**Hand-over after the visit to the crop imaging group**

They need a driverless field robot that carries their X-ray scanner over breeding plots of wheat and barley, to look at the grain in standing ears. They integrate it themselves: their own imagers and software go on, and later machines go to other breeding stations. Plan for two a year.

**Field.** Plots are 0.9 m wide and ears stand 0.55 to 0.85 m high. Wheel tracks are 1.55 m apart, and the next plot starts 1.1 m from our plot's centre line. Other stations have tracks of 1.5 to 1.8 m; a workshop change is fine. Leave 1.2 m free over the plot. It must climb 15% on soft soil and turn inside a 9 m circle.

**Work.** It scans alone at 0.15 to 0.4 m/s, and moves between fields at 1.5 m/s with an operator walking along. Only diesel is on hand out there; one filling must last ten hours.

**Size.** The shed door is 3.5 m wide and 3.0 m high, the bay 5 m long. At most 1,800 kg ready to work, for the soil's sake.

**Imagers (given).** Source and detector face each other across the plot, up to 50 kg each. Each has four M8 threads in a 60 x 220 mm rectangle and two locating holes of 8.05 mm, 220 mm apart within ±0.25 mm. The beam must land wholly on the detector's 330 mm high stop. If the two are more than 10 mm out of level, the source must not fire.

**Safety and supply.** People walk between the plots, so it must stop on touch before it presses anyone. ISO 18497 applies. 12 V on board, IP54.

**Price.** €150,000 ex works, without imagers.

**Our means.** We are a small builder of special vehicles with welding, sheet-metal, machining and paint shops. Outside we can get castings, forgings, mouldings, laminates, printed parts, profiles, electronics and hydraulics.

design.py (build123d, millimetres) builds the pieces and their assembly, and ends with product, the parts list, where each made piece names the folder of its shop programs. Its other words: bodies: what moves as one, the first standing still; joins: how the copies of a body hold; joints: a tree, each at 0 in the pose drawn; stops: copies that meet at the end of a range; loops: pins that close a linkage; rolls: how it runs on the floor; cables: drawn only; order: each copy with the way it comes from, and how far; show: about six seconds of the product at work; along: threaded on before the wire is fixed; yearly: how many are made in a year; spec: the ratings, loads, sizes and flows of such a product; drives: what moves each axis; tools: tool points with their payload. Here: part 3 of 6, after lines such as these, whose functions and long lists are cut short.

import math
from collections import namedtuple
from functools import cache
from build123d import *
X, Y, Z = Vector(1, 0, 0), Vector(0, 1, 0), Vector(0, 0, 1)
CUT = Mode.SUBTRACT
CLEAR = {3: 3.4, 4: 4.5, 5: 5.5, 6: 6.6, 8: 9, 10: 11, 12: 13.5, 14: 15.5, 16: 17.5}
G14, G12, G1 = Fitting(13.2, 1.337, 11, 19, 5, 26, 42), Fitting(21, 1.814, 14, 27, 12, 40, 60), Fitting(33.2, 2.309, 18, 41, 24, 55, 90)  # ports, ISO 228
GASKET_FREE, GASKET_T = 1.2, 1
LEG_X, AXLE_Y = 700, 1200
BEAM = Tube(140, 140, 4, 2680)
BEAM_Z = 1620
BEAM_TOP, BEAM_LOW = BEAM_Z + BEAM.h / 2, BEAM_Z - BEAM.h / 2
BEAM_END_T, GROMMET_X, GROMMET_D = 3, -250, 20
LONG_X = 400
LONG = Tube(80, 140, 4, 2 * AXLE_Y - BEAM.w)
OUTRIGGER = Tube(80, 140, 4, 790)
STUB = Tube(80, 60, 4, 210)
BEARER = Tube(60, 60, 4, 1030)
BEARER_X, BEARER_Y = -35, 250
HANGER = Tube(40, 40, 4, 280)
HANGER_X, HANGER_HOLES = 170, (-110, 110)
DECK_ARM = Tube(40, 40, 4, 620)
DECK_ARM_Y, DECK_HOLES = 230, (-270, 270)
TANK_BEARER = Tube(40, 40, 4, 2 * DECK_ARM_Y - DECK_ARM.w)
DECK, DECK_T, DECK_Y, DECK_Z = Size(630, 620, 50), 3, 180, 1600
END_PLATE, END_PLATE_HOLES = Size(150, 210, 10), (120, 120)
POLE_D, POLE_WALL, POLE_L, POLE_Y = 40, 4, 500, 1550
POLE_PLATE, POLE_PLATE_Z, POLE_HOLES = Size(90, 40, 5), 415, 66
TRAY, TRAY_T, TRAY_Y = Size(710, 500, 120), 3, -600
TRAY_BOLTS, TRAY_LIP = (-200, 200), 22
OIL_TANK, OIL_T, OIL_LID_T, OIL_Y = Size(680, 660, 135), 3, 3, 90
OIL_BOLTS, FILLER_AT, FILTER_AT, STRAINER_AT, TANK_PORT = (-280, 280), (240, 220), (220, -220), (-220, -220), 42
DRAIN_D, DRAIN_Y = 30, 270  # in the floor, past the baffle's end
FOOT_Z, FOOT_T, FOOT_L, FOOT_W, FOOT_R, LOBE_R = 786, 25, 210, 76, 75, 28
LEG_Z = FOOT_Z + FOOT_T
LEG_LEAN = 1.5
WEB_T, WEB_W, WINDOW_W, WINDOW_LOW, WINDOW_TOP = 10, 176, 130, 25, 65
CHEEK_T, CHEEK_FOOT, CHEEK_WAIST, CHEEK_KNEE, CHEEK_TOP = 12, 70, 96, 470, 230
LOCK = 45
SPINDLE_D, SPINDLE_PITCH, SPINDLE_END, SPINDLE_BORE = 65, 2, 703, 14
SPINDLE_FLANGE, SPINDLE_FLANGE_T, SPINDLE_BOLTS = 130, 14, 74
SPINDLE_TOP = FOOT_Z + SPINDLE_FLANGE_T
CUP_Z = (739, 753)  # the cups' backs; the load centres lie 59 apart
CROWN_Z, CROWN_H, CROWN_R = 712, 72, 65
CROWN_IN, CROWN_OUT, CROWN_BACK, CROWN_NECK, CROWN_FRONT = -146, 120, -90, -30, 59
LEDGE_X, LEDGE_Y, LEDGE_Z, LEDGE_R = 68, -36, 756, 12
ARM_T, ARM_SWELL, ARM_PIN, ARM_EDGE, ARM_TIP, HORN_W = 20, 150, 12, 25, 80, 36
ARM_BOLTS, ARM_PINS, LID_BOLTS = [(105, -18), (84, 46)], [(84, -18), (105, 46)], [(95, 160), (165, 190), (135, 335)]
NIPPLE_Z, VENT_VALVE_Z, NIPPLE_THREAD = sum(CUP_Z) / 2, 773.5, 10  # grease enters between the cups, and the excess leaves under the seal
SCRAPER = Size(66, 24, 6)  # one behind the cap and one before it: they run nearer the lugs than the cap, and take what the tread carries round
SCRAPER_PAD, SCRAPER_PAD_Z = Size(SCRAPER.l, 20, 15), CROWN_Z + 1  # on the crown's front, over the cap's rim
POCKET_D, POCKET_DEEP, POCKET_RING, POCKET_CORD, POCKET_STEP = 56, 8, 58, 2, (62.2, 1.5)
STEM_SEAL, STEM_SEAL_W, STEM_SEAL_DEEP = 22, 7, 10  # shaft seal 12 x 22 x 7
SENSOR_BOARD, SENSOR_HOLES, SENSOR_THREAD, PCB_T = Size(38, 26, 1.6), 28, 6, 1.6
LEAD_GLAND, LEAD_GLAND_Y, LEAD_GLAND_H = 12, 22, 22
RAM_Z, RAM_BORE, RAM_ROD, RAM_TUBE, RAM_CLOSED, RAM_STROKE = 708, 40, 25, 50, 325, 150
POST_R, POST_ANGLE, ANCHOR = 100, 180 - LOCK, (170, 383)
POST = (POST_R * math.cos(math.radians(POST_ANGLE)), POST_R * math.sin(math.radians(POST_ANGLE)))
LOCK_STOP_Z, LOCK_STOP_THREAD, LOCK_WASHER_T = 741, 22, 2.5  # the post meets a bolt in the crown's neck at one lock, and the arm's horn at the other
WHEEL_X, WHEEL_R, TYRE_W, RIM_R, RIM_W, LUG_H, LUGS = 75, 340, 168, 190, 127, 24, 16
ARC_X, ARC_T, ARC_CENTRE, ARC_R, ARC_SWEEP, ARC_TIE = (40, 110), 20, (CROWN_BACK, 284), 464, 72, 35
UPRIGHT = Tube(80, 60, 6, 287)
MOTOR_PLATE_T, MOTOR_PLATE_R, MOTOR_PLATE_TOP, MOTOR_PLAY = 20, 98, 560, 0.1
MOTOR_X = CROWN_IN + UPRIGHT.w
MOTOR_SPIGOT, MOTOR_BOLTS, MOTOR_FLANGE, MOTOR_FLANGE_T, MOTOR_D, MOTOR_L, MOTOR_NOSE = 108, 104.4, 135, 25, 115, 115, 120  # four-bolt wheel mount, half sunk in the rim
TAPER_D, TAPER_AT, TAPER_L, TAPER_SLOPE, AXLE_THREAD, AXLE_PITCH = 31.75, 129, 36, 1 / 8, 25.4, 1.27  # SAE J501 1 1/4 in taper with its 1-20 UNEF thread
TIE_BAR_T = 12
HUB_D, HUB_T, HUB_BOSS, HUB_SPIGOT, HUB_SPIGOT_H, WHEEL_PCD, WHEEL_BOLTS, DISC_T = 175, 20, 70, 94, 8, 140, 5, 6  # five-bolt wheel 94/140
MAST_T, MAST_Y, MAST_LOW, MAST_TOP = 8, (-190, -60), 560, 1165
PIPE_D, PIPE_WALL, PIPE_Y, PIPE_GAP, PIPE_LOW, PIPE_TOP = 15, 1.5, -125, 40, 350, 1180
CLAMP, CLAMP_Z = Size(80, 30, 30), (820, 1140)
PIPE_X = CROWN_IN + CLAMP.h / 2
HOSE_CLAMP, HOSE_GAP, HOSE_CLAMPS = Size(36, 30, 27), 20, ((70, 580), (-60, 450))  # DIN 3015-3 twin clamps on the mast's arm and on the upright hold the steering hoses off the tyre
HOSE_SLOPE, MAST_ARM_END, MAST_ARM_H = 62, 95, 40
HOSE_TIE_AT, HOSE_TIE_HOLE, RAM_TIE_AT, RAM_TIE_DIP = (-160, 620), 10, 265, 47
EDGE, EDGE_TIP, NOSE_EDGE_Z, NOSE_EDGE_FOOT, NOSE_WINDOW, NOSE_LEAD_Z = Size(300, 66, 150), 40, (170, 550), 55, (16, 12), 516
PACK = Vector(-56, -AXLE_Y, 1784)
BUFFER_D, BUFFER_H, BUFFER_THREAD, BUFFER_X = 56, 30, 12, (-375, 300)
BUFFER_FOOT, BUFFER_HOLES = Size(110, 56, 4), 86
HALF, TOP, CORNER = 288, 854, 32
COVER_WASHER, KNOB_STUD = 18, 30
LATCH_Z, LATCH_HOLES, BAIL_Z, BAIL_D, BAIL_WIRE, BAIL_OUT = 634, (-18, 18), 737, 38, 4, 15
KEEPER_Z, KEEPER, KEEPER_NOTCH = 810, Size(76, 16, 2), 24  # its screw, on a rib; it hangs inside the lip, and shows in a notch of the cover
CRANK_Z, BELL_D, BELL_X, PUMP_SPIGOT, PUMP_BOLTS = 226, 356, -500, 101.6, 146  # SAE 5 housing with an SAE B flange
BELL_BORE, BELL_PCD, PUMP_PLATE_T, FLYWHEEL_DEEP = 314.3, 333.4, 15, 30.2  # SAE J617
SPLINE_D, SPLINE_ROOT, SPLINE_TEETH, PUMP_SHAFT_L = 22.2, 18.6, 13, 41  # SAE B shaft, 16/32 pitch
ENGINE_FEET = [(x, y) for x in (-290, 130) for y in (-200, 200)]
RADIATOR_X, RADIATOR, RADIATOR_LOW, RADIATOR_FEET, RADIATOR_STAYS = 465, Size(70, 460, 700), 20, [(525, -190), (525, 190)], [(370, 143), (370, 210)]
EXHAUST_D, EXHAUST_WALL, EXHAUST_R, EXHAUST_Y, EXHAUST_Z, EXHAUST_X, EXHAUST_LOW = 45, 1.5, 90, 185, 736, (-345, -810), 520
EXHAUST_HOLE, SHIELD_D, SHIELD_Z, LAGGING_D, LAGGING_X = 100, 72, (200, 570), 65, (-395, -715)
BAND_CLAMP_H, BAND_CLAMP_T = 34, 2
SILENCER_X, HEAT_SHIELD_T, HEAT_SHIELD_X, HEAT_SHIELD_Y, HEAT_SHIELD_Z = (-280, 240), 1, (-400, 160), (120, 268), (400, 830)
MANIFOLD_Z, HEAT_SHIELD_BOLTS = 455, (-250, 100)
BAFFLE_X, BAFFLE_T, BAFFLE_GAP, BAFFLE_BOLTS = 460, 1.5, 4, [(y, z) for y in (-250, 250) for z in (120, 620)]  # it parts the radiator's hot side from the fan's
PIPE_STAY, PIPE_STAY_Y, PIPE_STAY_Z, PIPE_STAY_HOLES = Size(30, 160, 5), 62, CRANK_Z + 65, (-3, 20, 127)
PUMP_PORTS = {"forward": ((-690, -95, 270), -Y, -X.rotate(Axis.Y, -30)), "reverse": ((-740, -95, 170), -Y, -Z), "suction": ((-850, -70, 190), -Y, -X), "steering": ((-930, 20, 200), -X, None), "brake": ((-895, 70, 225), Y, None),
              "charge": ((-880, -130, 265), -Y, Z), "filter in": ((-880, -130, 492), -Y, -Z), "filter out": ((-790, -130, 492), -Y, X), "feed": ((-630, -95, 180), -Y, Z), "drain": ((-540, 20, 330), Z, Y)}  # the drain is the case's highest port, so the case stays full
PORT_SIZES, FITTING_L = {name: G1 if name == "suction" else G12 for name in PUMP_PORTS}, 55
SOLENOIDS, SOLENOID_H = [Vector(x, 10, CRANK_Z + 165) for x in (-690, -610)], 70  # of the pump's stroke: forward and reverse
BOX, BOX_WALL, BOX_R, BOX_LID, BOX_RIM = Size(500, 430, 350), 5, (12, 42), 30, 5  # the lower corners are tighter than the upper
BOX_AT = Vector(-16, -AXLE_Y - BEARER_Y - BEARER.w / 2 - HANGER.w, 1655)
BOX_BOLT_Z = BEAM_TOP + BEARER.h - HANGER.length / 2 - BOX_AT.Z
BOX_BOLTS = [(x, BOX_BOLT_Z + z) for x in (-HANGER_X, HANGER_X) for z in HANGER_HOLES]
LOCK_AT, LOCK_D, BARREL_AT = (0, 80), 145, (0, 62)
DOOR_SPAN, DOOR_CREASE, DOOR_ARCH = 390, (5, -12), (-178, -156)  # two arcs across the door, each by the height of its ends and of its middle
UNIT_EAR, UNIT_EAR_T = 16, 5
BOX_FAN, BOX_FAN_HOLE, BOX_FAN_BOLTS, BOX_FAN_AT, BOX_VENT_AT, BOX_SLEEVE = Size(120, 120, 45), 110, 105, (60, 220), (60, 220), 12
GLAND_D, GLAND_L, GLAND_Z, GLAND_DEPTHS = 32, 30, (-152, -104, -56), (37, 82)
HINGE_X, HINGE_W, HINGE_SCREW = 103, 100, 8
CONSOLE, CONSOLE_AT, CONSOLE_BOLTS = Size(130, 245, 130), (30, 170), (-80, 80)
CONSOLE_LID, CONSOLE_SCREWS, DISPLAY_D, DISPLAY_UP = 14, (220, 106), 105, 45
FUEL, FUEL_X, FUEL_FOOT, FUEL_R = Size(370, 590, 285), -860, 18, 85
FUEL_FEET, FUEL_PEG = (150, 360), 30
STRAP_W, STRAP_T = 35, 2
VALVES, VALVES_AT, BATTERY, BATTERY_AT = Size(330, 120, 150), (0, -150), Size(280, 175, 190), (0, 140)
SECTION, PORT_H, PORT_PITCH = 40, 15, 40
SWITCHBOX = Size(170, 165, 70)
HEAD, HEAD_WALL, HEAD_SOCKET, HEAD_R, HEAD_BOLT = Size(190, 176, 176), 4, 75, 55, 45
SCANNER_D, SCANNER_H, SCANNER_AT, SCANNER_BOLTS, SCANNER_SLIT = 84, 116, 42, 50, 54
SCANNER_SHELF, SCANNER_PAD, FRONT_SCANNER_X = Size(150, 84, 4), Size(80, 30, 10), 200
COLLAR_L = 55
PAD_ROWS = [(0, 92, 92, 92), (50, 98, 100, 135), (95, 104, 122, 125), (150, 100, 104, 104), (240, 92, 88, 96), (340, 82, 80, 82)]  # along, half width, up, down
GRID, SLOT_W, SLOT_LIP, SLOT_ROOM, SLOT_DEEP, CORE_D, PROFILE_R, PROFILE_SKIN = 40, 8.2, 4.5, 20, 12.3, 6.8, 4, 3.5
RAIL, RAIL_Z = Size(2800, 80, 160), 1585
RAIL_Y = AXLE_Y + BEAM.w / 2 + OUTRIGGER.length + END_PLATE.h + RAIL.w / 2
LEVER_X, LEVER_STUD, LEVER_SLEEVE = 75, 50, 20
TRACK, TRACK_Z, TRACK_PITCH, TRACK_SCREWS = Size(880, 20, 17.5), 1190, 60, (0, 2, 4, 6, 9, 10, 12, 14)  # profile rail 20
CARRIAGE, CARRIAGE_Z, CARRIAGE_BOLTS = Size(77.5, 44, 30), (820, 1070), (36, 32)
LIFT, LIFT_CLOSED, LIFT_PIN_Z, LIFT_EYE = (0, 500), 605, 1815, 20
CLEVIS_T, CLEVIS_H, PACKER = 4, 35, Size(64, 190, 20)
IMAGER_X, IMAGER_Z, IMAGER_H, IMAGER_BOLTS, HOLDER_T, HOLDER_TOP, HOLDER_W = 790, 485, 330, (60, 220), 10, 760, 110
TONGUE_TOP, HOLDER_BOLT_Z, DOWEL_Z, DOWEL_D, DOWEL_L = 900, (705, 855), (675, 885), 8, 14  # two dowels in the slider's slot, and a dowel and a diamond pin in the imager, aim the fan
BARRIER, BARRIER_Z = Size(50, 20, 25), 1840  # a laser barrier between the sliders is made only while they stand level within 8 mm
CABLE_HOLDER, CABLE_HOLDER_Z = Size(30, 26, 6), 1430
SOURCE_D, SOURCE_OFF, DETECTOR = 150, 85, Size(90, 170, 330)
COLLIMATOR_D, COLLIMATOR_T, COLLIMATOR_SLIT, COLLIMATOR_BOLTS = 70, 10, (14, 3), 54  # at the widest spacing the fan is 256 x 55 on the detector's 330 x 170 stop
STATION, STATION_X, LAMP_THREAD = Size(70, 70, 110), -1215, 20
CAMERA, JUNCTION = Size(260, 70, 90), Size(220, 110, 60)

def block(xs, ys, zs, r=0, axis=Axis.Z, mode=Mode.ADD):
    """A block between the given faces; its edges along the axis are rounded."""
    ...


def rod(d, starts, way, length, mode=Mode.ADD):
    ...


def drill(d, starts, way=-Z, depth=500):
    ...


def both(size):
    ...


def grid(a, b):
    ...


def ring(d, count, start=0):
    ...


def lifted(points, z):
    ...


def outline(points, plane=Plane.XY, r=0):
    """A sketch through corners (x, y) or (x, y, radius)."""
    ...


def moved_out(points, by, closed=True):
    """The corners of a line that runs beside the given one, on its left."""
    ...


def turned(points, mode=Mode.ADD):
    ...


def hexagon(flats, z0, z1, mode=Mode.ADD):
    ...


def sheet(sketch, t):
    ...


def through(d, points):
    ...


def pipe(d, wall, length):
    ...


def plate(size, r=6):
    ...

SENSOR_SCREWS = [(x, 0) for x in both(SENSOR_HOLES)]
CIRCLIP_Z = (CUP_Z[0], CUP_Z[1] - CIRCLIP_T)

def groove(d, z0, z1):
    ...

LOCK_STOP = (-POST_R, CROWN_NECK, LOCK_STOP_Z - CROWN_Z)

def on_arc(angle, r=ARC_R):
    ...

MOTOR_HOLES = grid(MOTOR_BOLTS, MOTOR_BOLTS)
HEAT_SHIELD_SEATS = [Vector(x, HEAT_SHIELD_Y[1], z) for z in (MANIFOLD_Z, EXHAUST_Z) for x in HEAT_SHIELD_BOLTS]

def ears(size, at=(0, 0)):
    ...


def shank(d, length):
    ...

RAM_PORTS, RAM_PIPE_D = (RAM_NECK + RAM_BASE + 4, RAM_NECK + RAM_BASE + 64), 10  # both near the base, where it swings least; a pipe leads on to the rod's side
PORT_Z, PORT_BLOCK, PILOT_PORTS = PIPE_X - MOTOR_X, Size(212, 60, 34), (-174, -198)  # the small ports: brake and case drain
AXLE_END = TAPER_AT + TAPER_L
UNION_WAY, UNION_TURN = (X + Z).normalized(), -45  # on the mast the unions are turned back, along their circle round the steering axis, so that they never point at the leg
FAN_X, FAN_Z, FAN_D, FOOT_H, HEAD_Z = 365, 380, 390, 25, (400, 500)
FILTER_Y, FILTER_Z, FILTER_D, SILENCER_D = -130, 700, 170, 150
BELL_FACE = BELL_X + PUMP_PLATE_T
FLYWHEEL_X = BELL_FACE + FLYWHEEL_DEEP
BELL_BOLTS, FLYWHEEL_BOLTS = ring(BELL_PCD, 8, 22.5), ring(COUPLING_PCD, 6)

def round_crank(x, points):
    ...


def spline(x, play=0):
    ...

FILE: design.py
def make_engine():
    with BuildPart() as engine:
        block((-330, 180), both(220), (30, 140), 25, Axis.X)  # sump
        block((-400, 220), both(260), (130, HEAD_Z[0]), 20)  # crankcase
        block((-380, 200), both(200), HEAD_Z, 12)
        block((-360, 180), both(130), (HEAD_Z[1], 570), 25)  # rocker cover
        rod(BELL_D, [(BELL_FACE, 0, CRANK_Z)], X, 90)
        drill(BELL_BORE, [(BELL_FACE, 0, CRANK_Z)], X, FLYWHEEL_DEEP)  # down to the flywheel's face
        drill(10, round_crank(BELL_FACE, BELL_BOLTS), X, 20)
        drill(8, round_crank(FLYWHEEL_X, FLYWHEEL_BOLTS), X, 16)
        rod(130, [(220, 0, CRANK_Z)], X, 40)  # crank pulley
        rod(60, [(200, 0, FAN_Z)], X, FAN_X - 200)  # water pump
        rod(70, [(-330, y, MANIFOLD_Z) for y in both(250)], X, 470)  # manifolds
        rod(36, [(-200, 135, MANIFOLD_Z)], Z, EXHAUST_Z - SILENCER_D / 2 - 10 - MANIFOLD_Z)
        rod(50, [(-100, FILTER_Y, MANIFOLD_Z)], Z, FILTER_Z - FILTER_D / 2 - 10 - MANIFOLD_Z)
        rod(16, HEAT_SHIELD_SEATS[:2], -Y, 130)
        drill(6, HEAT_SHIELD_SEATS[:2], -Y, 14)
        rod(85, [(-60, -130, 250)], -Y, 100)  # oil filter
        for x, y in ENGINE_FEET:
            block((x - 30, x + 30), (math.copysign(125, y), y + math.copysign(25, y)), (0, FOOT_H), 8)
            block((x - 30, x + 30), (math.copysign(125, y), math.copysign(145, y)), (0, 220))
        drill(12, lifted(ENGINE_FEET, 0), Z, FOOT_H)
    return engine.part


def make_fan():
    with BuildPart() as fan:
        rod(120, [(0, 0, 0)], Z, 40)
        with Locations(*[Rot(0, 0, 360 * k / 7) * Pos(FAN_D / 4 + 15, 0, 20) * Rot(25, 0, 0) for k in range(7)]):
            Box(FAN_D / 2 - 35, 75, 3)
    return fan.part


def make_air_filter():
    with BuildPart() as air:
        rod(FILTER_D, [(-300, FILTER_Y, FILTER_Z)], X, 380)
        rod(FILTER_D + 10, [(60, FILTER_Y, FILTER_Z)], X, 60)
        rod(60, [(-100, FILTER_Y, FILTER_Z)], -Z, FILTER_D / 2 + 10)
    return air.part


def make_silencer():
    with BuildPart() as silencer:
        rod(SILENCER_D, [(SILENCER_X[0], EXHAUST_Y, EXHAUST_Z)], X, SILENCER_X[1] - SILENCER_X[0])
        rod(16, HEAT_SHIELD_SEATS[2:], -Y, 20)
        drill(6, HEAT_SHIELD_SEATS[2:], -Y, 14)
        block((-240, -160), (115, EXHAUST_Y + 30), (EXHAUST_Z - SILENCER_D / 2 - 10, EXHAUST_Z - 30), 10)
        rod(EXHAUST_D, [(EXHAUST_X[0], EXHAUST_Y, EXHAUST_Z)], X, SILENCER_X[0] - EXHAUST_X[0])
        drill(EXHAUST_D - 2 * EXHAUST_WALL, [(EXHAUST_X[0], EXHAUST_Y, EXHAUST_Z)], X, 100)
    return silencer.part


def make_exhaust_clamp():
    with BuildPart() as clamp:
        rod(EXHAUST_D + 4, [(0, 0, -45)], Z, 90)
        for z in both(50):
            block((0, EXHAUST_D / 2 + 18), both(24), (z - 10, z + 10), 3)
        through(EXHAUST_D, [(0, 0)])
        block((0, EXHAUST_D), both(3), both(90), mode=CUT)
        rod(8, [(EXHAUST_D / 2 + 10, -20, z) for z in both(50)], Y, 40)
    return clamp.part


def make_band_clamp():
    r = EXHAUST_D / 2 + BAND_CLAMP_T
    with BuildPart() as clamp:
        rod(2 * (r + BAND_CLAMP_T), [(0, 0, 0)], Z, BAND_CLAMP_H)
        block((0, r + 18), both(20), (0, BAND_CLAMP_H), 3)
        through(2 * r, [(0, 0)])
        block((0, 2 * r), both(3), (0, BAND_CLAMP_H), mode=CUT)
        rod(8, [(r + 10, -18, BAND_CLAMP_H / 2)], Y, 36)
    return clamp.part


def make_alternator():
    with BuildPart() as alternator:
        rod(125, [(70, -205, 330)], X, 140)
        rod(65, [(210, -205, 330)], X, 45)
        block((90, 190), (-170, -130), (300, 360))
    return alternator.part


def make_starter():
    with BuildPart() as starter:
        rod(85, [(-385, 195, 290)], X, 190)
        rod(50, [(-370, 195, 350)], X, 100)
        block((-380, -330), (130, 190), (255, 325))
    return starter.part


def make_radiator():
    near, far = (RADIATOR_X + x for x in both(RADIATOR.l))
    with BuildPart() as radiator:
        block((near, far), both(RADIATOR.w), (RADIATOR_LOW, RADIATOR_LOW + RADIATOR.h), 15, Axis.Y)
        block((BAFFLE_X, BAFFLE_X + 12), both(RADIATOR.w), (0, RADIATOR_LOW))  # foam strip
        for y, ear in BAFFLE_BOLTS:
            block((BAFFLE_X - 12, BAFFLE_X), (0, y + math.copysign(12, y)), (ear - 15, ear + 15))
        drill(6, [(BAFFLE_X, *p) for p in BAFFLE_BOLTS], -X, 12)
        block((RADIATOR_STAYS[0][0] - 23, near), both(RADIATOR.w - 20), (FAN_Z - 240, FAN_Z + 240), 30, Axis.X)  # cowl
        drill(FAN_D + 25, [(near - 2, 0, FAN_Z)], -X)
        for side in (1, -1):
            stays = [(x, side * HALF, z) for x, z in RADIATOR_STAYS]
            rod(22, stays, -Y * side, 90)
            drill(6, stays, -Y * side, 16)
        for fx, fy in RADIATOR_FEET:
            block((near + 30, fx + 20), (fy - 18, fy + 18), (0, 8))
            block((near + 30, far), (fy - 18, fy + 18), (0, 40))
        drill(CLEAR[8], lifted(RADIATOR_FEET, 8))
    return radiator.part


PUMP_FLANGE_T = 18

STAY_SEATS = [Vector(EXHAUST_X[1], y, PIPE_STAY_Z) for y in PIPE_STAY_HOLES]


def make_pump():
    face = BELL_X - PUMP_FLANGE_T
    with BuildPart() as pump:
        rod(PUMP_SPIGOT - 0.1, [(BELL_X, 0, CRANK_Z)], X, 9)
        extrude(spline(BELL_X), PUMP_SHAFT_L, dir=X)
        block((face, BELL_X), both(PUMP_BOLTS + 30), (CRANK_Z - 60, CRANK_Z + 60), 40, Axis.X)
        block((-770, face), both(116), (CRANK_Z - 95, CRANK_Z + 90), 20, Axis.X)  # piston pump
        block((-930, -770), both(110), (CRANK_Z - 65, CRANK_Z + 65), 25, Axis.X)  # charge and steering pumps
        block((-730, -560), (-75, 60), (CRANK_Z + 85, CRANK_Z + 165), 10)  # stroke control
        rod(45, SOLENOIDS, Z, SOLENOID_H)
        block((-900, -740), (-125, -20), (470, 514), 8)  # filter head
        rod(92, [(-840, -70, 320)], Z, 150)
        block((-770, -725), (-70, -20), (CRANK_Z + 60, 475))
        for (at, way, _), size in zip(PUMP_PORTS.values(), PORT_SIZES.values()):
            rod(size.flats + 7, [at], -way, 85)
            drill(size.d, [at], -way, size.thread + 2)
        drill(CLEAR[12], [(BELL_X, y, CRANK_Z) for y in both(PUMP_BOLTS)], -X, PUMP_FLANGE_T)
        drill(8, STAY_SEATS[:2], -Z, 14)
    return pump.part


def make_hose_fitting():
    with BuildPart() as fitting:
        shank(G12.d, G12.thread)
        hexagon(G12.flats, 0, 10)
        hexagon(G12.flats, 14, 28)
        rod(24, [(0, 0, 0)], Z, FITTING_L)
        through(G12.bore, [(0, 0)])
    return fitting.part


def make_hose_elbow(size):
    knee, half = Z * size.rise, size.flats / 2 - 0.5
    with BuildPart() as elbow:
        shank(size.d, size.thread)
        hexagon(size.flats, 0, 0.25 * size.rise)
        hexagon(size.flats, 0.3 * size.rise, 0.55 * size.rise)
        rod(0.75 * size.flats, [(0, 0, 0)], Z, size.rise)
        block(both(2 * half), both(2 * half), (size.rise - half, size.rise + half), half / 2, Axis.Y)
        rod(size.flats - 4, [knee], X, size.reach)
        rod(size.flats + 2, [knee + X * size.reach], -X, 0.6 * size.reach)  # ferrule
        drill(size.bore, [knee + Z * size.bore / 3])
        drill(size.bore, [knee], X)
    return elbow.part


def make_spark_arrestor():
    length = SHIELD_Z[1] - SHIELD_Z[0]
    with BuildPart() as arrestor:
        pipe(SHIELD_D, 8, length - 60)
        rod(SHIELD_D - 12, [(0, 0, length - 65)], Z, 65)
        rod(EXHAUST_D + 2 * BAND_CLAMP_T, [(0, 0, length)], Z, BAND_CLAMP_H)
        drill(EXHAUST_D, [(0, 0, EXHAUST_LOW - SHIELD_Z[0])], Z)
        block(both(3), both(SHIELD_D), (length + 4, length + BAND_CLAMP_H), mode=CUT)  # the socket is slit, so that the band draws it shut
        through(EXHAUST_D - 2 * EXHAUST_WALL, [(0, 0)])
        for z in range(20, length - 70, 24):
            groove(SHIELD_D - 6, z, z + 8)
        lug, top = PIPE_STAY_HOLES[2] - EXHAUST_Y, PIPE_STAY_Z - SHIELD_Z[0]
        block(both(PIPE_STAY.l), (lug - 15, 6 - SHIELD_D / 2), (top - PIPE_STAY.h, top))
        through(CLEAR[8], [(0, lug)])
    return arrestor.part


def housing(size, hole, fins=0):
    """A unit's case on z = 0, with a mounting ear at each end."""
    block(both(size.l), both(size.w), (0, size.h), 6)
    block(both(size.l + 2 * UNIT_EAR), both(min(size.w, 40)), (0, UNIT_EAR_T), 4)
    through(CLEAR[hole], ears(size))
    for k in range(fins):
        y = size.w * ((k + 1) / (fins + 1) - 0.5)
        block(both(size.l), (y - 2.5, y + 2.5), (size.h - 12, size.h), mode=CUT)


def make_unit(size, fins=0):
    with BuildPart() as unit:
        housing(size, 5, fins)
    return unit.part


VALVE_X = [SECTION * (k - 3.5) for k in range(8)]
PORT_ROWS = (-PORT_PITCH, 0, PORT_PITCH)


def make_valve_bank():
    with BuildPart() as bank:
        housing(VALVES, 6)
        rod(36, [(x, VALVES.w / 2, 50) for x in VALVE_X], Y, 70)  # solenoids
        rod(24, [(x, y, VALVES.h) for x in VALVE_X for y in PORT_ROWS], Z, PORT_H)
        rod(24, [(x, -VALVES.w / 2, VALVES.h / 2 + z) for x in VALVE_X for z in PORT_ROWS], -Y, PORT_H)
    return bank.part


def make_battery():
    with BuildPart() as battery:
        housing(BATTERY, 6)
        rod(18, [(x, -BATTERY.w / 2 + 25, BATTERY.h) for x in both(BATTERY.l - 60)], Z, 18)
    return battery.part


def make_tank_fitting(height, reach):
    with BuildPart() as fitting:
        turned([(0, -reach), (TANK_PORT / 2 - 1, -reach), (TANK_PORT / 2 - 1, 0), (32, 0), (32, height - 6), (26, height), (0, height)])
        block(both(TANK_PORT + 56), both(30), (0, UNIT_EAR_T), 8)
        through(CLEAR[5], [(x, 0) for x in both(TANK_PORT + 40)])
    return fitting.part


def make_tank_gasket():
    with BuildPart() as gasket:
        rod(64, [(0, 0, 0)], Z, GASKET_FREE)
        block(both(TANK_PORT + 56), both(30), (0, GASKET_FREE), 8)
        through(TANK_PORT, [(0, 0)])
        through(CLEAR[5], [(x, 0) for x in both(TANK_PORT + 40)])
    return gasket.part


def make_drain_plug():
    with BuildPart() as drain:
        turned([(0, -OIL_T), (DRAIN_D / 2, -OIL_T), (DRAIN_D / 2, 0), (DRAIN_D / 2 + 3, 0), (DRAIN_D / 2 + 3, 8), (13, 8), (13, 12), (0, 12)])
        hexagon(10, 5, 12, CUT)
    return drain.part


def make_stop_collar():
    with BuildPart() as collar:
        turned([(0, -30), (11, -30), (11, 0), (30, 0), (30, 3), (17, 11), (17, 20), (0, 20)])
    return collar.part


def make_stop_button():
    with BuildPart() as button:
        turned([(0, 20), (20, 20), (20, 36, 8), (0, 39)])
    return button.part


def make_latch():
    bail = BAIL_Z - LATCH_Z
    with BuildPart() as latch:
        block(both(30), both(66), (0, 20), 5)  # lever
        rod(7, [(-30, 16, 10)], X, 60)  # its pin
        rod(6, [(0, 30, BAIL_OUT)], Y, bail - BAIL_D / 2 - 29)  # threaded stem
        rod(11, [(0, 52, BAIL_OUT)], Y, 7)
        with Locations((0, bail, BAIL_OUT)):
            Torus(BAIL_D / 2, BAIL_WIRE / 2)
        drill(10, [(0, y, 2) for y in LATCH_HOLES], Z)
        through(CLEAR[4], [(0, y) for y in LATCH_HOLES])
    return latch.part


def make_keeper():
    """Its screw is the origin, and the face that lies on the roof z = 0."""
    hook = BAIL_Z + (BAIL_D - BAIL_WIRE) / 2 - 0.8 - KEEPER_Z
    with BuildPart() as keeper:
        block(both(KEEPER.w), (KEEPER.w / 2 - KEEPER.l, KEEPER.w / 2), (-KEEPER.h, 0), 3)
        block(both(8), (hook - 9, hook), (0, BAIL_OUT - 1))
        through(CLEAR[4], [(0, 0)])
    return keeper.part


def make_cover_knob():
    with BuildPart() as knob:
        shank(6, KNOB_STUD)
        extrude(outline(ring(36, 8), r=5), 14, dir=Z)
    return knob.part


LID_Z = BOX.h - BOX_LID
GLAND_PLACES = [(-BOX.l / 2, y, z) for y in GLAND_Z for z in GLAND_DEPTHS]
HINGE_SCREWS = [(x, -BOX.w / 2, LID_Z + HINGE_SCREW) for x in both(2 * HINGE_X)]

BOX_AIR = {"Box fan": Plane((BOX_FAN_AT[0], BOX_WALL - BOX.w / 2, BOX_FAN_AT[1]), Z, Y), "Box vent": Plane((BOX.l / 2 - BOX_WALL, *BOX_VENT_AT), Z, -X)}
BOX_FAN_HOLES = grid(BOX_FAN_BOLTS, BOX_FAN_BOLTS)


def make_box_filter(height):
    with BuildPart() as case:
        block(both(BOX_FAN.l), both(BOX_FAN.w), (0, height), 6)
        drill(5, lifted(BOX_FAN_HOLES, 0), Z, 14)
        with BuildSketch(), GridLocations(0, 9, 1, 8):
            Rectangle(80, 5)
        extrude(amount=height, mode=CUT)
    return case.part


def box_outline(inset, z):
    x, y, (low, top) = BOX.l / 2 - inset, BOX.w / 2 - inset, (max(r - inset, 4) for r in BOX_R)
    return outline([(-x, -y, low), (x, -y, low), (x, y, top), (-x, y, top)], Plane.XY.offset(z))


def make_control_box():
    with BuildPart() as box:
        extrude(box_outline(0, 0), BOX.h, dir=Z)
        extrude(box_outline(-BOX_RIM, BOX.h), BOX_LID / 2, dir=-Z)
        extrude(box_outline(BOX_WALL, BOX_WALL), BOX.h, dir=Z, mode=CUT)
        through(BOX_SLEEVE, BOX_BOLTS)
        drill(GLAND_D + 0.2, GLAND_PLACES, X, BOX_WALL)
        for seat in BOX_AIR.values():
            drill(BOX_FAN_HOLE, [seat.origin], -seat.z_dir, BOX_WALL)
            drill(CLEAR[5], [seat.from_local_coords((*p, 0)) for p in BOX_FAN_HOLES], -seat.z_dir, BOX_WALL)
        drill(CLEAR[6], [(-BOX.l / 2, CONSOLE_AT[0] + y, CONSOLE_AT[1]) for y in CONSOLE_BOLTS], X, BOX_WALL)
        drill(20, [(-BOX.l / 2, *CONSOLE_AT)], X, BOX_WALL)
        drill(CLEAR[5], HINGE_SCREWS, Y, BOX_WALL)
    return box.part


def below_arc(ends, middle, z):
    half, low = DOOR_SPAN / 2, -BOX.w / 2
    with BuildSketch(Plane.XY.offset(z)) as field:
        with BuildLine():
            ThreePointArc((-half, ends), (0, middle), (half, ends))
            Polyline((half, ends), (half, low), (-half, low), (-half, ends))
        make_face()
    return field.sketch


def make_box_door():
    face, edge = BOX_LID + 8, BOX_WALL - BOX.w / 2
    with BuildPart() as dent:  # deepest under the lock, it runs out toward the hinges
        extrude(below_arc(*DOOR_CREASE, 0), 2 * face, dir=Z)
        extrude(outline([(DOOR_ARCH[1] + 20, face), (DOOR_CREASE[0], face - 7), (DOOR_CREASE[0], 2 * face), (DOOR_ARCH[1] + 20, 2 * face)], Plane.YZ), BOX.l, both=True, mode=Mode.INTERSECT)
    with BuildPart() as door:
        extrude(box_outline(BOX_WALL, 0), BOX_LID - 10, dir=Z)
        extrude(box_outline(BOX_WALL + 16, 0), face, dir=Z)
        fillet(door.edges().group_by(Axis.Z)[-1], 3.5)
        add(dent.part, mode=CUT)
        extrude(below_arc(*DOOR_ARCH, BOX_LID - 2), face, dir=Z, mode=CUT)
        add(Solid.make_cone(LOCK_D / 2 - 14, LOCK_D / 2, BOX_LID, Plane((*LOCK_AT, 9))), mode=CUT)
        for x in both(2 * HINGE_X):
            block((x - HINGE_W / 2, x + HINGE_W / 2), (edge, edge + 30), (BOX_LID - 12, BOX_LID + 6), 6, Axis.X)
            drill(5, [(x, edge, HINGE_SCREW)], Y, 14)
        block(both(105), (LOCK_AT[1] - 4, LOCK_AT[1] + 28), (9, 32), 12)  # the lock's handle
        rod(44, [(*BARREL_AT, 9)], Z, 17)
    return door.part


def make_lock_barrel():
    with BuildPart() as barrel:
        turned([(0, 0), (11, 0), (11, 3), (9, 5), (0, 5)])
        block(both(2), both(10), (2, 5), mode=CUT)
    return barrel.part


def make_gland():
    with BuildPart() as gland:
        shank(GLAND_D, 11)
        hexagon(36, 0, 6)
        turned([(0, 0), (17, 0), (17, GLAND_L, 5), (0, GLAND_L)])
        through(22, [(0, 0)])
    return gland.part


def make_grommet(d, wall, bore):
    r, lip = d / 2, d / 2 + 1.5
    with BuildPart() as grommet:
        turned([(bore / 2, -2), (lip + 1.5, -2, 1), (lip + 1.5, 0), (r, 0), (r, wall), (lip, wall), (r - 1, wall + 2), (bore / 2, wall + 2)])
    return grommet.part


def make_tube_plug():
    r, grip = POLE_D / 2, POLE_D / 2 - POLE_WALL + 0.25
    with BuildPart() as plug:
        turned([(0, 1.5), (r, 1.5, 1), (r, 0), (grip, 0), (grip, -12), (grip - 1.5, -14), (grip - 1.5, 0), (0, 0)])
    return plug.part


LID_SCREWS = [(-CONSOLE.l, y, z) for y, z in grid(*CONSOLE_SCREWS)]


def make_console():
    with BuildPart() as console:
        block((-CONSOLE.l, 0), both(CONSOLE.w), both(CONSOLE.h), 5, None)
        with BuildSketch(Plane.YZ.offset(CONSOLE_LID - CONSOLE.l)):  # the lid's seam
            Rectangle(2 * CONSOLE.w, 2 * CONSOLE.h)
            RectangleRounded(CONSOLE.w - 2, CONSOLE.h - 2, 4, mode=CUT)
        extrude(amount=1.5, mode=CUT)
        rod(DISPLAY_D + 14, [(-CONSOLE.l, DISPLAY_UP, 0)], -X, 7)  # bezel
        drill(DISPLAY_D, [(-CONSOLE.l, DISPLAY_UP, 0)], -X)
        drill(4, LID_SCREWS, X, 14)
        drill(6, [(0, y, 0) for y in CONSOLE_BOLTS], -X, 12)
        drill(20, [(0, 0, 0)], -X, 40)
        block((-CONSOLE.l + 30, -CONSOLE.l + 42), (0, CONSOLE.w / 2 + 40), both(CONSOLE.h - 10), 14, Axis.X)  # handle
        block((-CONSOLE.l, 0), (CONSOLE.w / 2, CONSOLE.w / 2 + 28), both(CONSOLE.h - 34), 4, Axis.X, CUT)
        rod(44, [(-CONSOLE.l / 2 - 20, -CONSOLE.w / 2, z) for z in both(60)], -Y, 95)  # plugs
    return console.part


def make_console_dial(d, height):
    with BuildPart() as dial:
        turned([(0, 0), (d / 2, 0), (d / 2, height, 2), (0.4 * d, height), (0.4 * d, height - 3), (0, height - 3)])
    return dial.part


def make_console_display():
    with BuildPart() as display:
        add(make_console_dial(DISPLAY_D, 10))
        block((-15, 25), both(60), (5, 10), 3, mode=CUT)
        rod(10, [(-27, y, 5) for y in (-18, 0, 18)], Z, 4)  # keys
    return display.part


def make_console_key():
    """The starter lock with its key, from which a spare hangs; x is up."""
    with BuildPart() as lock:
        add(make_console_dial(46, 8))
        rod(22, [(0, 0, 0)], Z, 12)
        block(both(8), both(2), (12, 24))
        block(both(26), both(6), (22, 48), 8, Axis.Y)  # bow
        block((-24, 0), both(2), (40, 43))  # ring
        block((-48, -20), both(6), (30, 54), 8, Axis.Y)
        block((-85, -45), both(2), (38, 46))
    return lock.part


def make_fuel_tank():
    with BuildPart() as tank:
        block(both(FUEL.l), both(FUEL.w), (FUEL_FOOT, FUEL_FOOT + FUEL.h), FUEL_R, None)
        with BuildSketch(Plane.XY.offset(FUEL_FOOT + FUEL.h / 2)):  # the mould's seam
            Rectangle(2 * FUEL.l, 2 * FUEL.w)
            RectangleRounded(FUEL.l - 3, FUEL.w - 3, FUEL_R - 1.5, mode=CUT)
        extrude(amount=2, both=True, mode=CUT)
        for y in both(STRAP_W + 50):
            block(both(FUEL.l + 10), (y - 12, y + 12), (FUEL_FOOT - 5, FUEL_FOOT + FUEL.h + 5), FUEL_R + 5, Axis.Y)
        rod(44, lifted(grid(*FUEL_FEET), 0), Z, FUEL_FOOT + 2)
        rod(FUEL_PEG, lifted(grid(*FUEL_FEET), 0), -Z, 3 * DECK_T)
        rod(70, [(50, 150, FUEL.h)], Z, FUEL_FOOT + 14)  # filler cap
        block(both(FUEL.l - 10), both(FUEL.w - 10), (FUEL_FOOT + 5, FUEL_FOOT + FUEL.h - 5), FUEL_R - 5, None, CUT)
    return tank.part


STRAP_LOW = -DECK_T - TANK_BEARER.h


def make_strap():
    half, top = FUEL.l / 2, FUEL_FOOT + FUEL.h
    side = [(half - 40, STRAP_LOW, 0), (half, -DECK_T - 4, 0), (half, top, FUEL_R)]
    loop = side + [(-x, z, r) for x, z, r in side[::-1]]
    with BuildPart() as strap:
        sheet(outline([(x, z, r and r + STRAP_T) for (x, z, _), (_, _, r) in zip(moved_out(loop, -STRAP_T), loop)], Plane.XZ), STRAP_W)
        extrude(outline(loop, Plane.XZ), STRAP_W, both=True, mode=CUT)
    return strap.part


def make_strap_ratchet():
    with BuildPart() as ratchet:
        block((40, 140), both(STRAP_W), (-100, STRAP_LOW - STRAP_T))
        block((30, 320), both(STRAP_W), (-124, -98), 8, Axis.Y)
        with BuildSketch(Plane.XZ):
            for x, low, wide in ((150, -275, 85), (280, -250, 75)):  # the spare end, hanked
                with Locations((x, (low - 110) / 2)):
                    Ellipse(wide / 2, (-110 - low) / 2)
                    Ellipse(wide / 2 - 28, (-110 - low) / 2 - 40, mode=CUT)
            with Locations((170, -280)):
                Rectangle(26, 60)
        extrude(amount=STRAP_W / 2, both=True)
    return ratchet.part


def make_network_unit():
    with BuildPart() as unit:
        block(both(SWITCHBOX.l), (0, SWITCHBOX.h), both(SWITCHBOX.w), 6, Axis.Y)
        for x in both(SWITCHBOX.l - 50):
            block((x - 6, x + 6), (0, 5), both(SWITCHBOX.w - 30), mode=CUT)
        drill(6, [(x, 0, 0) for x in both(POLE_HOLES)], Y, 14)
        corners = [(x, 0, z) for x, z in grid(SWITCHBOX.l - 22, SWITCHBOX.w - 26)]  # the case's screws, in their wells
        drill(11, corners, Y, 6)
        rod(7, [Vector(p) + Y * 2 for p in corners], Y, 4)
    return unit.part


PLUG_Z = (-55, -18, 18, 55)


def make_network_plugs():
    with BuildPart() as plugs:
        block((-SWITCHBOX.l / 2 - 8, -SWITCHBOX.l / 2), (15, 55), both(SWITCHBOX.w - 20))
        rod(24, [(-SWITCHBOX.l / 2, SWITCHBOX.h / 2, z) for z in PLUG_Z], -X, 60)
    return plugs.part


def make_scanner():
    r, half = SCANNER_D / 2, SCANNER_H / 2
    with BuildPart() as scanner:
        turned([(0, -half - 2), (r, -half - 2), (r, -25), (r - 12, -25), (r, 25), (r, half - 2, 8), (0, half - 2)])
        drill(5, [(0, y, -half - 2) for y in both(SCANNER_BOLTS)], Z, 12)
    return scanner.part


def make_collar():
    with BuildPart() as collar:
        block((0, COLLAR_L), both(HEAD.w), both(HEAD.h), 36, Axis.X)
        block((0, COLLAR_L), both(BEAM.w), both(BEAM.h), 2 * BEAM.wall, Axis.X, CUT)
    return collar.part


def make_padding():
    with BuildPart() as pad:
        loft([outline([(-half, -down), (half, -down), (half, up), (-half, up)], Plane.YZ.offset(x), 0.4 * half) for x, half, up, down in PAD_ROWS])
        block((-1, PAD_ROWS[-1][0] + 1), both(BEAM.w), both(BEAM.h), 2 * BEAM.wall, Axis.X, CUT)
    return pad.part


TRACK_HOLES = [TRACK_PITCH * (k - 7) for k in range(15)]
TRACK_SINK, TRACK_WAIST = 8.5, 14.6


def track_section(play):
    side = [(TRACK.w / 2, 0), (TRACK.w / 2, 6), (TRACK_WAIST / 2, 9), (TRACK_WAIST / 2, 11), (TRACK.w / 2, 14), (TRACK.w / 2, TRACK.h + play)]
    return outline([(y + play, z) for y, z in side] + [(-y - play, z) for y, z in side[::-1]], Plane.YZ)


def make_ball_rail():
    with BuildPart() as track:
        sheet(track_section(0), TRACK.l)
        through(6, [(x, 0) for x in TRACK_HOLES])
        drill(9.5, [(x, 0, TRACK.h) for x in TRACK_HOLES], -Z, TRACK_SINK)
    return track.part


def make_carriage():
    with BuildPart() as carriage:
        block(both(CARRIAGE.l), both(CARRIAGE.w), (4.6, CARRIAGE.h), 2, Axis.X)
        extrude(track_section(0.03), CARRIAGE.l, both=True, mode=CUT)
        drill(5, lifted(grid(*CARRIAGE_BOLTS), CARRIAGE.h), -Z, 8)
    return carriage.part


def make_clamp_lever():
    with BuildPart() as lever:
        shank(8, LEVER_STUD)
        turned([(0, 0), (8, 0), (8, 8), (11, 8), (9.5, 31, 2), (0, 31)])
        sheet(outline([(0, 15), (78, 38, 3), (78, 47, 3), (0, 27)], Plane.XZ), 13)
    return lever.part


def make_cable_holder():
    with BuildPart() as holder:
        plate(CABLE_HOLDER, 3)
        through(CLEAR[5], [(0, 0)])
        for x in both(CABLE_HOLDER.l - 10):
            block((x - 1.5, x + 1.5), both(8), both(CABLE_HOLDER.h), mode=CUT)
    return holder.part


def make_barrier():
    with BuildPart() as barrier:
        housing(BARRIER, 5)
        rod(14, [(0, 0, BARRIER.h)], Z, 3)
    return barrier.part


LIFT_TUBE, LIFT_MOTOR, LIFT_PIN = 33, 38, 6.4


def make_lift_housing():
    with BuildPart() as lift:
        block(both(LIFT_EYE), both(LIFT_EYE), (-10, 14))
        block((-LIFT_MOTOR - 22, 22), both(44), (12, 42), 21)
        rod(LIFT_TUBE, [(0, 0, 42)], Z, LIFT_CLOSED - 62)
        rod(LIFT_MOTOR, [(-LIFT_MOTOR, 0, 42)], Z, 58)
        drill(LIFT_EYE + 0.1, [(0, 0, 44)], Z, LIFT_CLOSED)
        drill(LIFT_PIN, [(0, -LIFT_EYE, 0)], Y)
    return lift.part


def make_lift_rod():
    with BuildPart() as ram:
        rod(LIFT_EYE, [(0, 0, 10)], -Z, LIFT_CLOSED - 34)
        drill(LIFT_PIN, [(0, -LIFT_EYE, 0)], Y)
    return ram.part


CLEVIS_W = LIFT_EYE + 7


def make_clevis():
    with BuildPart() as clevis:
        block(both(PACKER.l), both(18), (0, CLEVIS_T), 4)
        block(both(CLEVIS_W), both(18), (0, CLEVIS_H + 9), 3, Axis.X)
        block(both(LIFT_EYE), both(18), (CLEVIS_T + 3, 2 * CLEVIS_H), mode=CUT)
        through(CLEAR[6], [(x, 0) for x in both(GRID)])
        drill(LIFT_PIN, [(-CLEVIS_W, 0, CLEVIS_H)], X)
    return clevis.part


SOURCE_WALL, LEAD_T, SOCKET_T, TUBE_D, WINDOW_X = 6, 5, 14, 56, 85
SOURCE_IN, SOURCE_FRONT = SOURCE_D - 2 * SOURCE_WALL, SOURCE_D / 2 + 40
SHIELD_SPAN = (SOURCE_WALL - IMAGER_H / 2, 80)


def can(d, wall, low, high):
    rod(d, [(0, 0, low)], Z, high - low)
    drill(d - 2 * wall, [(0, 0, low + wall)], Z, high - low - 2 * wall)


def make_source_housing():
    with BuildPart() as source:
        rod(SOURCE_D, [(0, 0, -IMAGER_H / 2)], Z, IMAGER_H)
        block(both(HOLDER_W - 20), (-SOURCE_OFF, 0), both(IMAGER_H - 60))
        rod(COLLIMATOR_D, [(0, 0, 0)], X, WINDOW_X)
        block(both(70), (0, SOURCE_FRONT), both(EDGE.l + 10), 6)  # generator's case
        drill(SOURCE_IN, [(0, 0, SHIELD_SPAN[0])], Z, IMAGER_H - 2 * SOURCE_WALL)
        drill(36, [(WINDOW_X, 0, 0)], -X, 12)
        drill(6, [(0, 0, IMAGER_H / 2)], -Z, SOURCE_WALL)  # the bellows breathe here
        drill(8, [(x, -SOURCE_OFF, z) for x, z in grid(*IMAGER_BOLTS)], Y, 14)
        drill(DOWEL_D + 0.05, [(0, -SOURCE_OFF, z) for z in both(IMAGER_BOLTS[1])], Y, 6)
        drill(5, [(WINDOW_X, y, 0) for y in both(COLLIMATOR_BOLTS)], -X, 10)
    return source.part


def make_source_shield():
    with BuildPart() as shield:
        can(SOURCE_IN, LEAD_T, *SHIELD_SPAN)
        drill(30, [(0, 0, 0)], X)
    return shield.part


def make_source_socket():
    with BuildPart() as socket:
        can(SOURCE_IN - 2 * LEAD_T, SOCKET_T, SHIELD_SPAN[0] + LEAD_T, SHIELD_SPAN[1] - LEAD_T)
        drill(30, [(0, 0, 0)], X)
    return socket.part


def make_source_tube():
    low, high, r = SHIELD_SPAN[0] + LEAD_T + SOCKET_T, SHIELD_SPAN[1] - LEAD_T - SOCKET_T, TUBE_D / 2
    with BuildPart() as xray:
        turned([(0, low), (r - 6, low), (r - 6, -50), (r, -35), (r, 25), (r - 8, 40), (r - 8, high), (0, high)])
        turned([(0, 0), (14, 0), (14, -45), (r - 3, -33), (r - 3, 23), (10, 38), (10, 15), (0, 15)], CUT)
    return xray.part


def make_source_bellows():
    top = IMAGER_H / 2 - SOURCE_WALL
    with BuildPart() as bellows:
        turned([(0, top), *[(40 if k % 2 else 30, top - 6 * k) for k in range(11)], (0, top - 60)])
    return bellows.part


def make_detector():
    with BuildPart() as detector:
        block(both(DETECTOR.l), (0, DETECTOR.w), both(DETECTOR.h), 12)
        block((-DETECTOR.l / 2, 2 - DETECTOR.l / 2), (SOURCE_OFF - 20, SOURCE_OFF + 20), both(DETECTOR.h - 40), mode=CUT)
        drill(8, [(x, 0, z) for x, z in grid(*IMAGER_BOLTS)], Y, 14)
        drill(DOWEL_D + 0.05, [(0, 0, z) for z in both(IMAGER_BOLTS[1])], Y, 6)
    return detector.part


def make_camera():
    with BuildPart() as camera:
        housing(CAMERA, 6)
        rod(40, [(x, -CAMERA.w / 2, CAMERA.h / 2 + 5) for x in both(CAMERA.l - 70)], -Y, 14)
    return camera.part


def make_junction_box():
    with BuildPart() as junction:
        housing(JUNCTION, 6)
    return junction.part


def make_stop_station():
    with BuildPart() as station:
        housing(STATION, 6)
    return station.part


def make_warning_lamp():
    with BuildPart() as lamp:
        shank(8, 12)
        turned([(0, 0), (19, 0), (19, 25), (22, 25), (22, 90, 12), (0, 90)])
    return lamp.part


# Where every copy stands, what it moves with, and when it goes in

PLACES, BODIES, JOINS, ORDER, FASTENERS = {}, {"frame": []}, [], [], {}
SCREWS = {"Cap screw": "ISO4762", "Button screw": "ISO7380", "Sunk screw": "ISO10642", "Bolt": "ISO4017"}


class Bench:
    """A station of the assembly. Places are given for the right-hand side, from an origin; side -1 mirrors them."""

    def __init__(self, steps, origin=(0, 0, 0), side=1, body="frame"):
        self.steps, self.origin, self.side, self.body = steps, Vector(origin), side, body

    def way(self, v):
        v = Vector(v)
        return Vector(self.side * v.X, v.Y, v.Z)

    def at(self, point):
        return self.origin + self.way(point)

    def place(self, piece, points, z=Z, x=None, flip="y", body=None):
        """flip names the piece's own axis across which it is symmetric."""
        z = Vector(z).normalized()
        x = Vector(x) if x is not None else X if abs(z.X) < 0.9 else Y
        x, z = (self.way(v) * (self.side if flip == axis else 1) for v, axis in ((x, "x"), (z, "z")))
        names = []
        for point in points:
            PLACES.setdefault(piece, []).append(Plane(self.at(point), x, z).location)
            names.append(f"{piece}-{len(PLACES[piece])}")
        BODIES.setdefault(body or self.body, []).extend(names)
        return names

    def step(self, names, way=Z, travel=200, then=()):
        """The copies come from the given way; then lists further moves, from there outward."""
        if isinstance(way, str):
            self.steps.append({"put": names, "in_place": way})
        elif then:
            self.steps.append({"put": names, "path": [self.way(move) for move in (way * travel, *then)]})
        else:
            self.steps.append({"put": names, **({"from": self.way(way).normalized(), "travel": travel} if self.steps else {})})

    def put(self, piece, points, z=Z, x=None, way=None, travel=200, flip="y", on=(), by="weld", then=()):
        names = self.place(piece, points, z, x, flip)
        self.step(names, z if way is None else way, travel, then)
        JOINS.extend([name, other, by] for name in names for other in on)
        return names

    def screw(self, kind, d, length, points, z=Z, then=()):
        FASTENERS[f"{kind} M{d}x{length}"] = {"bought": f"{SCREWS[kind]} M{d}x{length}", "finish": "zinc steel"}
        return self.put(f"{kind} M{d}x{length}", points, z, travel=length + 5, then=then)

    def nut(self, d, points, z, then=()):
        FASTENERS[f"Lock nut M{d}"] = {"bought": f"ISO10511 M{d}", "finish": "zinc steel"}
        return self.put(f"Lock nut M{d}", points, z, travel=2 * d, then=then)

    def rivet_nuts(self, d, points, out, on):
        """Their heads lie flush with the wall, so that what is screwed on bears on head and wall."""
        self.put(f"Rivet nut M{d}", points, out, travel=30, on=on, by="crimp")

    def slot_nuts(self, d, points, out, along, travel):
        """Nuts under the lips of a profile's slots, at points on its face."""
        return self.put(f"Slot nut M{d}", [Vector(p) - out * SLOT_LIP for p in points], out, along, along, travel)

    def aside(self, name, body=None):
        """A group that is built beside the product."""
        steps = []
        self.steps.append({"group": name, "steps": steps})
        return Bench(steps, self.origin, self.side, body or self.body)


def last(piece):
    return [f"{piece}-{len(PLACES[piece])}"]


shop = Bench(ORDER)
JOINTS, LOOPS, STOPS, DRIVES, TYRES, CABLES = [], [], [], [], [], []
BEARER_Z = BEAM_TOP + BEARER.h / 2
DECK_ARM_X = -(LONG_X + LONG.w / 2 + DECK_ARM.length / 2)
NETWORK_AT = Vector(-LONG_X, POLE_Y + POLE_D / 2 + POLE_PLATE.h, BEAM_TOP + POLE_PLATE_Z)
REAR_SCANNER = Vector(0, -AXLE_Y - BEAM.w / 2 - SCANNER_PAD.h, BEAM_Z)


def lay_frame():
    rear = shop.put("Cross beam", [(0, -AXLE_Y, BEAM_Z)], X, Y)
    longs = shop.put("Long beam", [(x, 0, BEAM_Z) for x in both(2 * LONG_X)], -Y, X, Y, on=rear)
    front = shop.put("Cross beam", [(0, AXLE_Y, BEAM_Z)], X, Y, Y, on=longs)
    for beam, y in ((rear, -AXLE_Y), (front, AXLE_Y)):
        shop.put("Beam end", [((BEAM.length + BEAM_END_T) / 2, y, BEAM_Z)], X, on=beam)
    stubs = shop.put("Stub", [(x, -AXLE_Y - (BEAM.w + STUB.length) / 2, BEAM_TOP - STUB.h / 2) for x in both(2 * LONG_X)], -Y, X, on=rear)
    shop.put("Scanner pad", [REAR_SCANNER + Y * SCANNER_PAD.h / 2], -Y, X, on=rear)
    bearer = shop.put("Engine bearer", [(BEARER_X, -AXLE_Y - BEARER_Y, BEARER_Z)], X, Y, Z, on=stubs)
    inner = shop.put("Engine bearer", [(BEARER_X, -AXLE_Y + BEARER_Y, BEARER_Z)], X, Y, Z, on=longs)
    hangers = shop.put("Box hanger", [BOX_AT + (x, HANGER.h / 2, BOX_BOLT_Z) for x in both(2 * HANGER_X)], Z, -X, -Y, on=bearer)
    arms = shop.put("Deck arm", [(DECK_ARM_X, DECK_Y + y, DECK_Z - DECK_T - DECK_ARM.h / 2) for y in both(2 * DECK_ARM_Y)], X, Y, -X, on=longs[:1])
    shop.put("Tank bearer", [(FUEL_X, DECK_Y, DECK_Z - DECK_T - TANK_BEARER.h / 2)], Y, X, Z, on=arms)
    for x in both(2 * LONG_X):
        arm = shop.put("Outrigger", [(x, AXLE_Y + (BEAM.w + OUTRIGGER.length) / 2, BEAM_Z)], -Y, X, Y, on=front)
        shop.put("End plate", [(x, RAIL_Y - (RAIL.w + END_PLATE.h) / 2, RAIL_Z)], Y, X, on=arm)
        if x < 0:
            pole = shop.put("Pole", [(x, POLE_Y, BEAM_TOP)], on=arm)
            shop.put("Pole plate", [NETWORK_AT - Y * POLE_PLATE.h / 2], Y, X, on=pole)
    for beam, x in zip(longs, both(2 * LONG_X)):
        shop.rivet_nuts(8, [(x, at + y, BEAM_TOP) for at, bolts in ((TRAY_Y, TRAY_BOLTS), (OIL_Y, OIL_BOLTS)) for y in bolts], Z, [beam])
    for arm, y in zip(arms, both(2 * DECK_ARM_Y)):
        shop.rivet_nuts(8, [(DECK_ARM_X + x, DECK_Y + y, DECK_Z - DECK_T) for x in DECK_HOLES], Z, [arm])
    for hanger, x in zip(hangers, both(2 * HANGER_X)):
        shop.rivet_nuts(8, [BOX_AT + (x, 0, BOX_BOLT_Z + z) for z in HANGER_HOLES], -Y, [hanger])
    for beam, y in zip(bearer + inner, both(2 * BEARER_Y)):
        shop.rivet_nuts(8, [(PACK.X + x + dx, PACK.Y + y, BEAM_TOP + BEARER.h) for x in BUFFER_X for dx in both(BUFFER_HOLES)], Z, [beam])
    for beam, y in ((rear, -AXLE_Y), (front, AXLE_Y)):
        for way in (Z, -Z):
            shop.rivet_nuts(6, [Vector(HEAD_BOLT - BEAM.length / 2, y, BEAM_Z) + way * BEAM.h / 2], way, beam)
    return {-1: rear, 1: front}

def lay_leg(leg, name, hand):
    lean = math.radians(LEG_LEAN)
    foot = leg.put(f"Foot {hand}", [(0, 0, FOOT_Z)], flip="x")
    web = leg.put("Leg web", [(0, 0, LEG_Z)], -Y, X, Z, flip="z", on=foot)
    cheeks = []
    for out in (1, -1):
        normal = Vector(out * math.cos(lean), 0, -math.sin(lean))
        cheeks += leg.put("Leg cheek", [Vector(out * WEB_W / 2, 0, LEG_Z) + normal * CHEEK_T / 2], normal, Y * out, flip="z", on=foot + web)
    leg.put("Saddle", [(0, 0, BEAM_LOW)], on=web + cheeks)
    leg.put("Angle board", [(0, 0, SPINDLE_TOP)], -Z, -X, flip="x")
    leg.screw("Cap screw", 3, 6, lifted(SENSOR_SCREWS, SPINDLE_TOP - PCB_T), -Z)
    leg.put("Lead gland", [(0, LEAD_GLAND_Y, LEG_Z)], travel=20, then=[Y * 100])
    kingpin = leg.aside(f"{name} spindle")
    spindle = kingpin.put("Spindle", [(0, 0, 0)])
    kingpin.put("Stem seal", [(0, 0, SPINDLE_END + STEM_SEAL_DEEP)], -Z, travel=20, on=spindle, by="press")
    kingpin.put("Pocket O-ring", [(0, 0, SPINDLE_TOP - POCKET_STEP[1] / 2)], travel=20)
    leg.step([f"@{name} spindle"], -Z)
    for y in both(SPINDLE_BOLTS):
        leg.screw("Cap screw", 12, 25, [(x, y, LEG_Z) for x in both(SPINDLE_BOLTS)], then=[Y * 5 * y])
    leg.put("Steering post", [(*POST, FOOT_Z)], way=-Z)


def lay_carrier(carrier, name, hand):
    crown = carrier.put(f"Crown {hand}", [(0, 0, CROWN_Z)], flip="x")
    upright = carrier.put("Upright", [(CROWN_IN + UPRIGHT.w / 2, CROWN_BACK + UPRIGHT.h / 2, CROWN_Z - UPRIGHT.length / 2)], way=-Z, on=crown)
    side_plate = lambda piece, x, way, on: carrier.put(piece, [(x, 0, 0)], X, Y, way, flip="z", on=on)
    holder = side_plate("Motor plate", MOTOR_X + MOTOR_PLATE_T / 2, X, upright)
    tie = side_plate("Tie bar", MOTOR_X + TIE_BAR_T / 2, -Y, holder)
    side_plate("Mast", CROWN_IN - MAST_T / 2, -X, upright + crown)
    arcs = [side_plate("Arc", x, -Y, crown)[0] for x in ARC_X]
    cross = carrier.put("Cross tube", [(MOTOR_X, *on_arc(ARC_SWEEP))], X, travel=250, on=tie + arcs)
    pad = carrier.put("Scraper pad", [(0, CROWN_FRONT + SCRAPER_PAD.h / 2, SCRAPER_PAD_Z)], -Y, X, Y, 40, "z", crown)
    scraper_y = CROWN_FRONT + SCRAPER_PAD.h - SCRAPER.h / 2
    for y, z, seat in ((-scraper_y, CROWN_Z, crown), (scraper_y, SCRAPER_PAD_Z, pad)):
        carrier.put("Scraper", [(0, y, z)], -Y, X, -Z, 40, "z", seat)
    for x, way in ((MOTOR_X, -X), (CROWN_OUT, X)):
        carrier.put("Tube plug", [(x, *on_arc(ARC_SWEEP))], way, travel=30, on=cross, by="press")
    carrier.put("Arc spacer", [(ARC_X[0] + ARC_T / 2, *on_arc(ARC_TIE))], X, way=Z)
    carrier.screw("Bolt", 12, 110, [(ARC_X[1] + ARC_T / 2, *on_arc(ARC_TIE))], X)
    carrier.nut(12, [(ARC_X[0] - ARC_T / 2, *on_arc(ARC_TIE))], -X)
    for clip, z, way in zip(CIRCLIP_Z, CUP_Z, (-Z, Z)):
        carrier.put("Circlip", [(0, 0, clip)], Z, -X, way, 60, "x", crown, "snap")
        carrier.put("Bearing cup", [(0, 0, z)], way, travel=60, on=crown, by="press")
    carrier.step(carrier.place("Bearing cone", [(0, 0, CUP_Z[1])], body="frame"), Z, 60)  # it lies in its cup, under the seal, until the spindle slides through it
    carrier.put("Spindle seal", [(0, 0, CROWN_Z + CROWN_H)], -Z, way=Z, on=crown, by="press")
    carrier.put("Grease nipple", [(0, CROWN_BACK, NIPPLE_Z)], -Y, travel=20)
    carrier.put("Vent valve", [(0, CROWN_BACK, VENT_VALVE_Z)], -Y, travel=20)
    seat = Vector(LOCK_STOP) + Z * CROWN_Z
    carrier.put("Stop washer", [seat], Y, travel=20)
    bolt = carrier.screw("Bolt", 12, 20, [seat + Y * LOCK_WASHER_T], Y)
    arm = carrier.put("Steering arm", [(0, 0, LEDGE_Z - ARM_T / 2)], way=-Z, travel=60, flip="z")
    carrier.put("Spring pin", lifted(ARM_PINS, LEDGE_Z - ARM_T), way=-Z, travel=50, on=arm + crown, by="press")
    carrier.screw("Cap screw", 12, 40, lifted(ARM_BOLTS, LEDGE_Z - ARM_T), -Z)
    carrier.put("Anchor post", [(*ANCHOR, LEDGE_Z - ARM_T)], way=-Z)
    STOPS.extend({"joint": f"{name} steering", "at": carrier.side * lock, "between": [*last("Steering post"), *stop]} for lock, stop in ((LOCK, arm), (-LOCK, bolt)))


PILOT_Z = WHEEL_R + PORT_BLOCK.w / 2


def lay_wheel(carrier, name):
    axle = Vector(MOTOR_X, 0, WHEEL_R)
    wheel = Bench(carrier.steps, carrier.origin, carrier.side, f"{name} wheel")
    motor = carrier.place("Wheel motor", [axle], X, -Y) + wheel.place("Wheel motor shaft", [axle], X, -Y)
    carrier.step(motor, -X)
    carrier.screw("Cap screw", 12, 45, [axle + (-MOTOR_FLANGE_T, y, z) for y, z in MOTOR_HOLES], -X)
    wheel.put("Hub", [axle + X * TAPER_AT], X, -Y)
    wheel.put("Axle nut", [axle + X * AXLE_END], X)
    centre = Vector(WHEEL_X, 0, WHEEL_R)
    tyre = wheel.place("Tyre", [centre], X, -Z, "z")
    wheel.step(wheel.place("Rim", [centre], X, -Y) + tyre, X, 300)
    wheel.screw("Bolt", 14, 25, [axle + (AXLE_END + DISC_T, -y, z) for y, z in ring(WHEEL_PCD, WHEEL_BOLTS)], X)
    JOINTS.append({"name": f"{name} drive", "type": "hinge", "on": carrier.body, "moves": wheel.body, "at": carrier.at(centre), "axis": -X})
    # 250 cm3 a turn: 400 N m at 120 bar, 600 at 180 bar; 48 rpm on 12 l/min in transfer, 12 rpm at most without an operator
    DRIVES.append({"joint": f"{name} drive", "by": motor, "rated": 400, "peak": 600, "speed": 288, "brake": True})
    TYRES.append([f"{name} drive", *tyre])
    carrier.put("Brake fitting", [(PIPE_X, y, PILOT_Z) for y in PILOT_PORTS], travel=20)
    lines = carrier.aside(f"{name} pipes")
    clamps = lines.put("Pipe clamp", [(CROWN_IN, PIPE_Y, z) for z in CLAMP_Z], X, Y)
    pipes = lines.put("Oil pipe", [(PIPE_X, PIPE_Y + y, PIPE_LOW) for y in both(PIPE_GAP)], travel=PIPE_TOP - PIPE_LOW, on=clamps, by="clamp")
    carrier.step([f"@{name} pipes"], Z, 50, [-Y * 400])
    for line, y in zip(pipes, both(PIPE_GAP)):
        union = carrier.put("Pipe union", [(PIPE_X, PIPE_Y + y, PIPE_TOP)], Z, X.rotate(Axis.Z, UNION_TURN), travel=30)
        JOINS.extend([line, end, "crimp"] for end in motor[:1] + union)  # cutting rings, drawn tight by union nuts
    carrier.screw("Cap screw", 8, 40, [(CROWN_IN + CLAMP.h, PIPE_Y, z) for z in CLAMP_Z], X)


RAM_WAY = Vector(POST) - Vector(ANCHOR)
BARREL = Plane((*ANCHOR, RAM_Z), RAM_WAY, Z)
RAM_ELBOWS = [(BARREL.from_local_coords((x, -RAM_TUBE / 2 - 10, 0)), BARREL.x_dir.rotate(Axis((0, 0, 0), BARREL.y_dir), dip)) for x, dip in zip(RAM_PORTS, (26, 8))]  # seat and outlet
RAM_TIE = Plane(BARREL.from_local_coords((RAM_TIE_AT, 0, 0)), (-BARREL.y_dir).rotate(Axis((0, 0, 0), BARREL.x_dir), RAM_TIE_DIP), BARREL.x_dir)
HOSE_SEATS = [Plane((CROWN_IN, *at), Z.rotate(Axis.X, slope), out) for at, slope, out in zip(HOSE_CLAMPS, (HOSE_SLOPE, 0), (X, -X))]  # x lies across the hoses
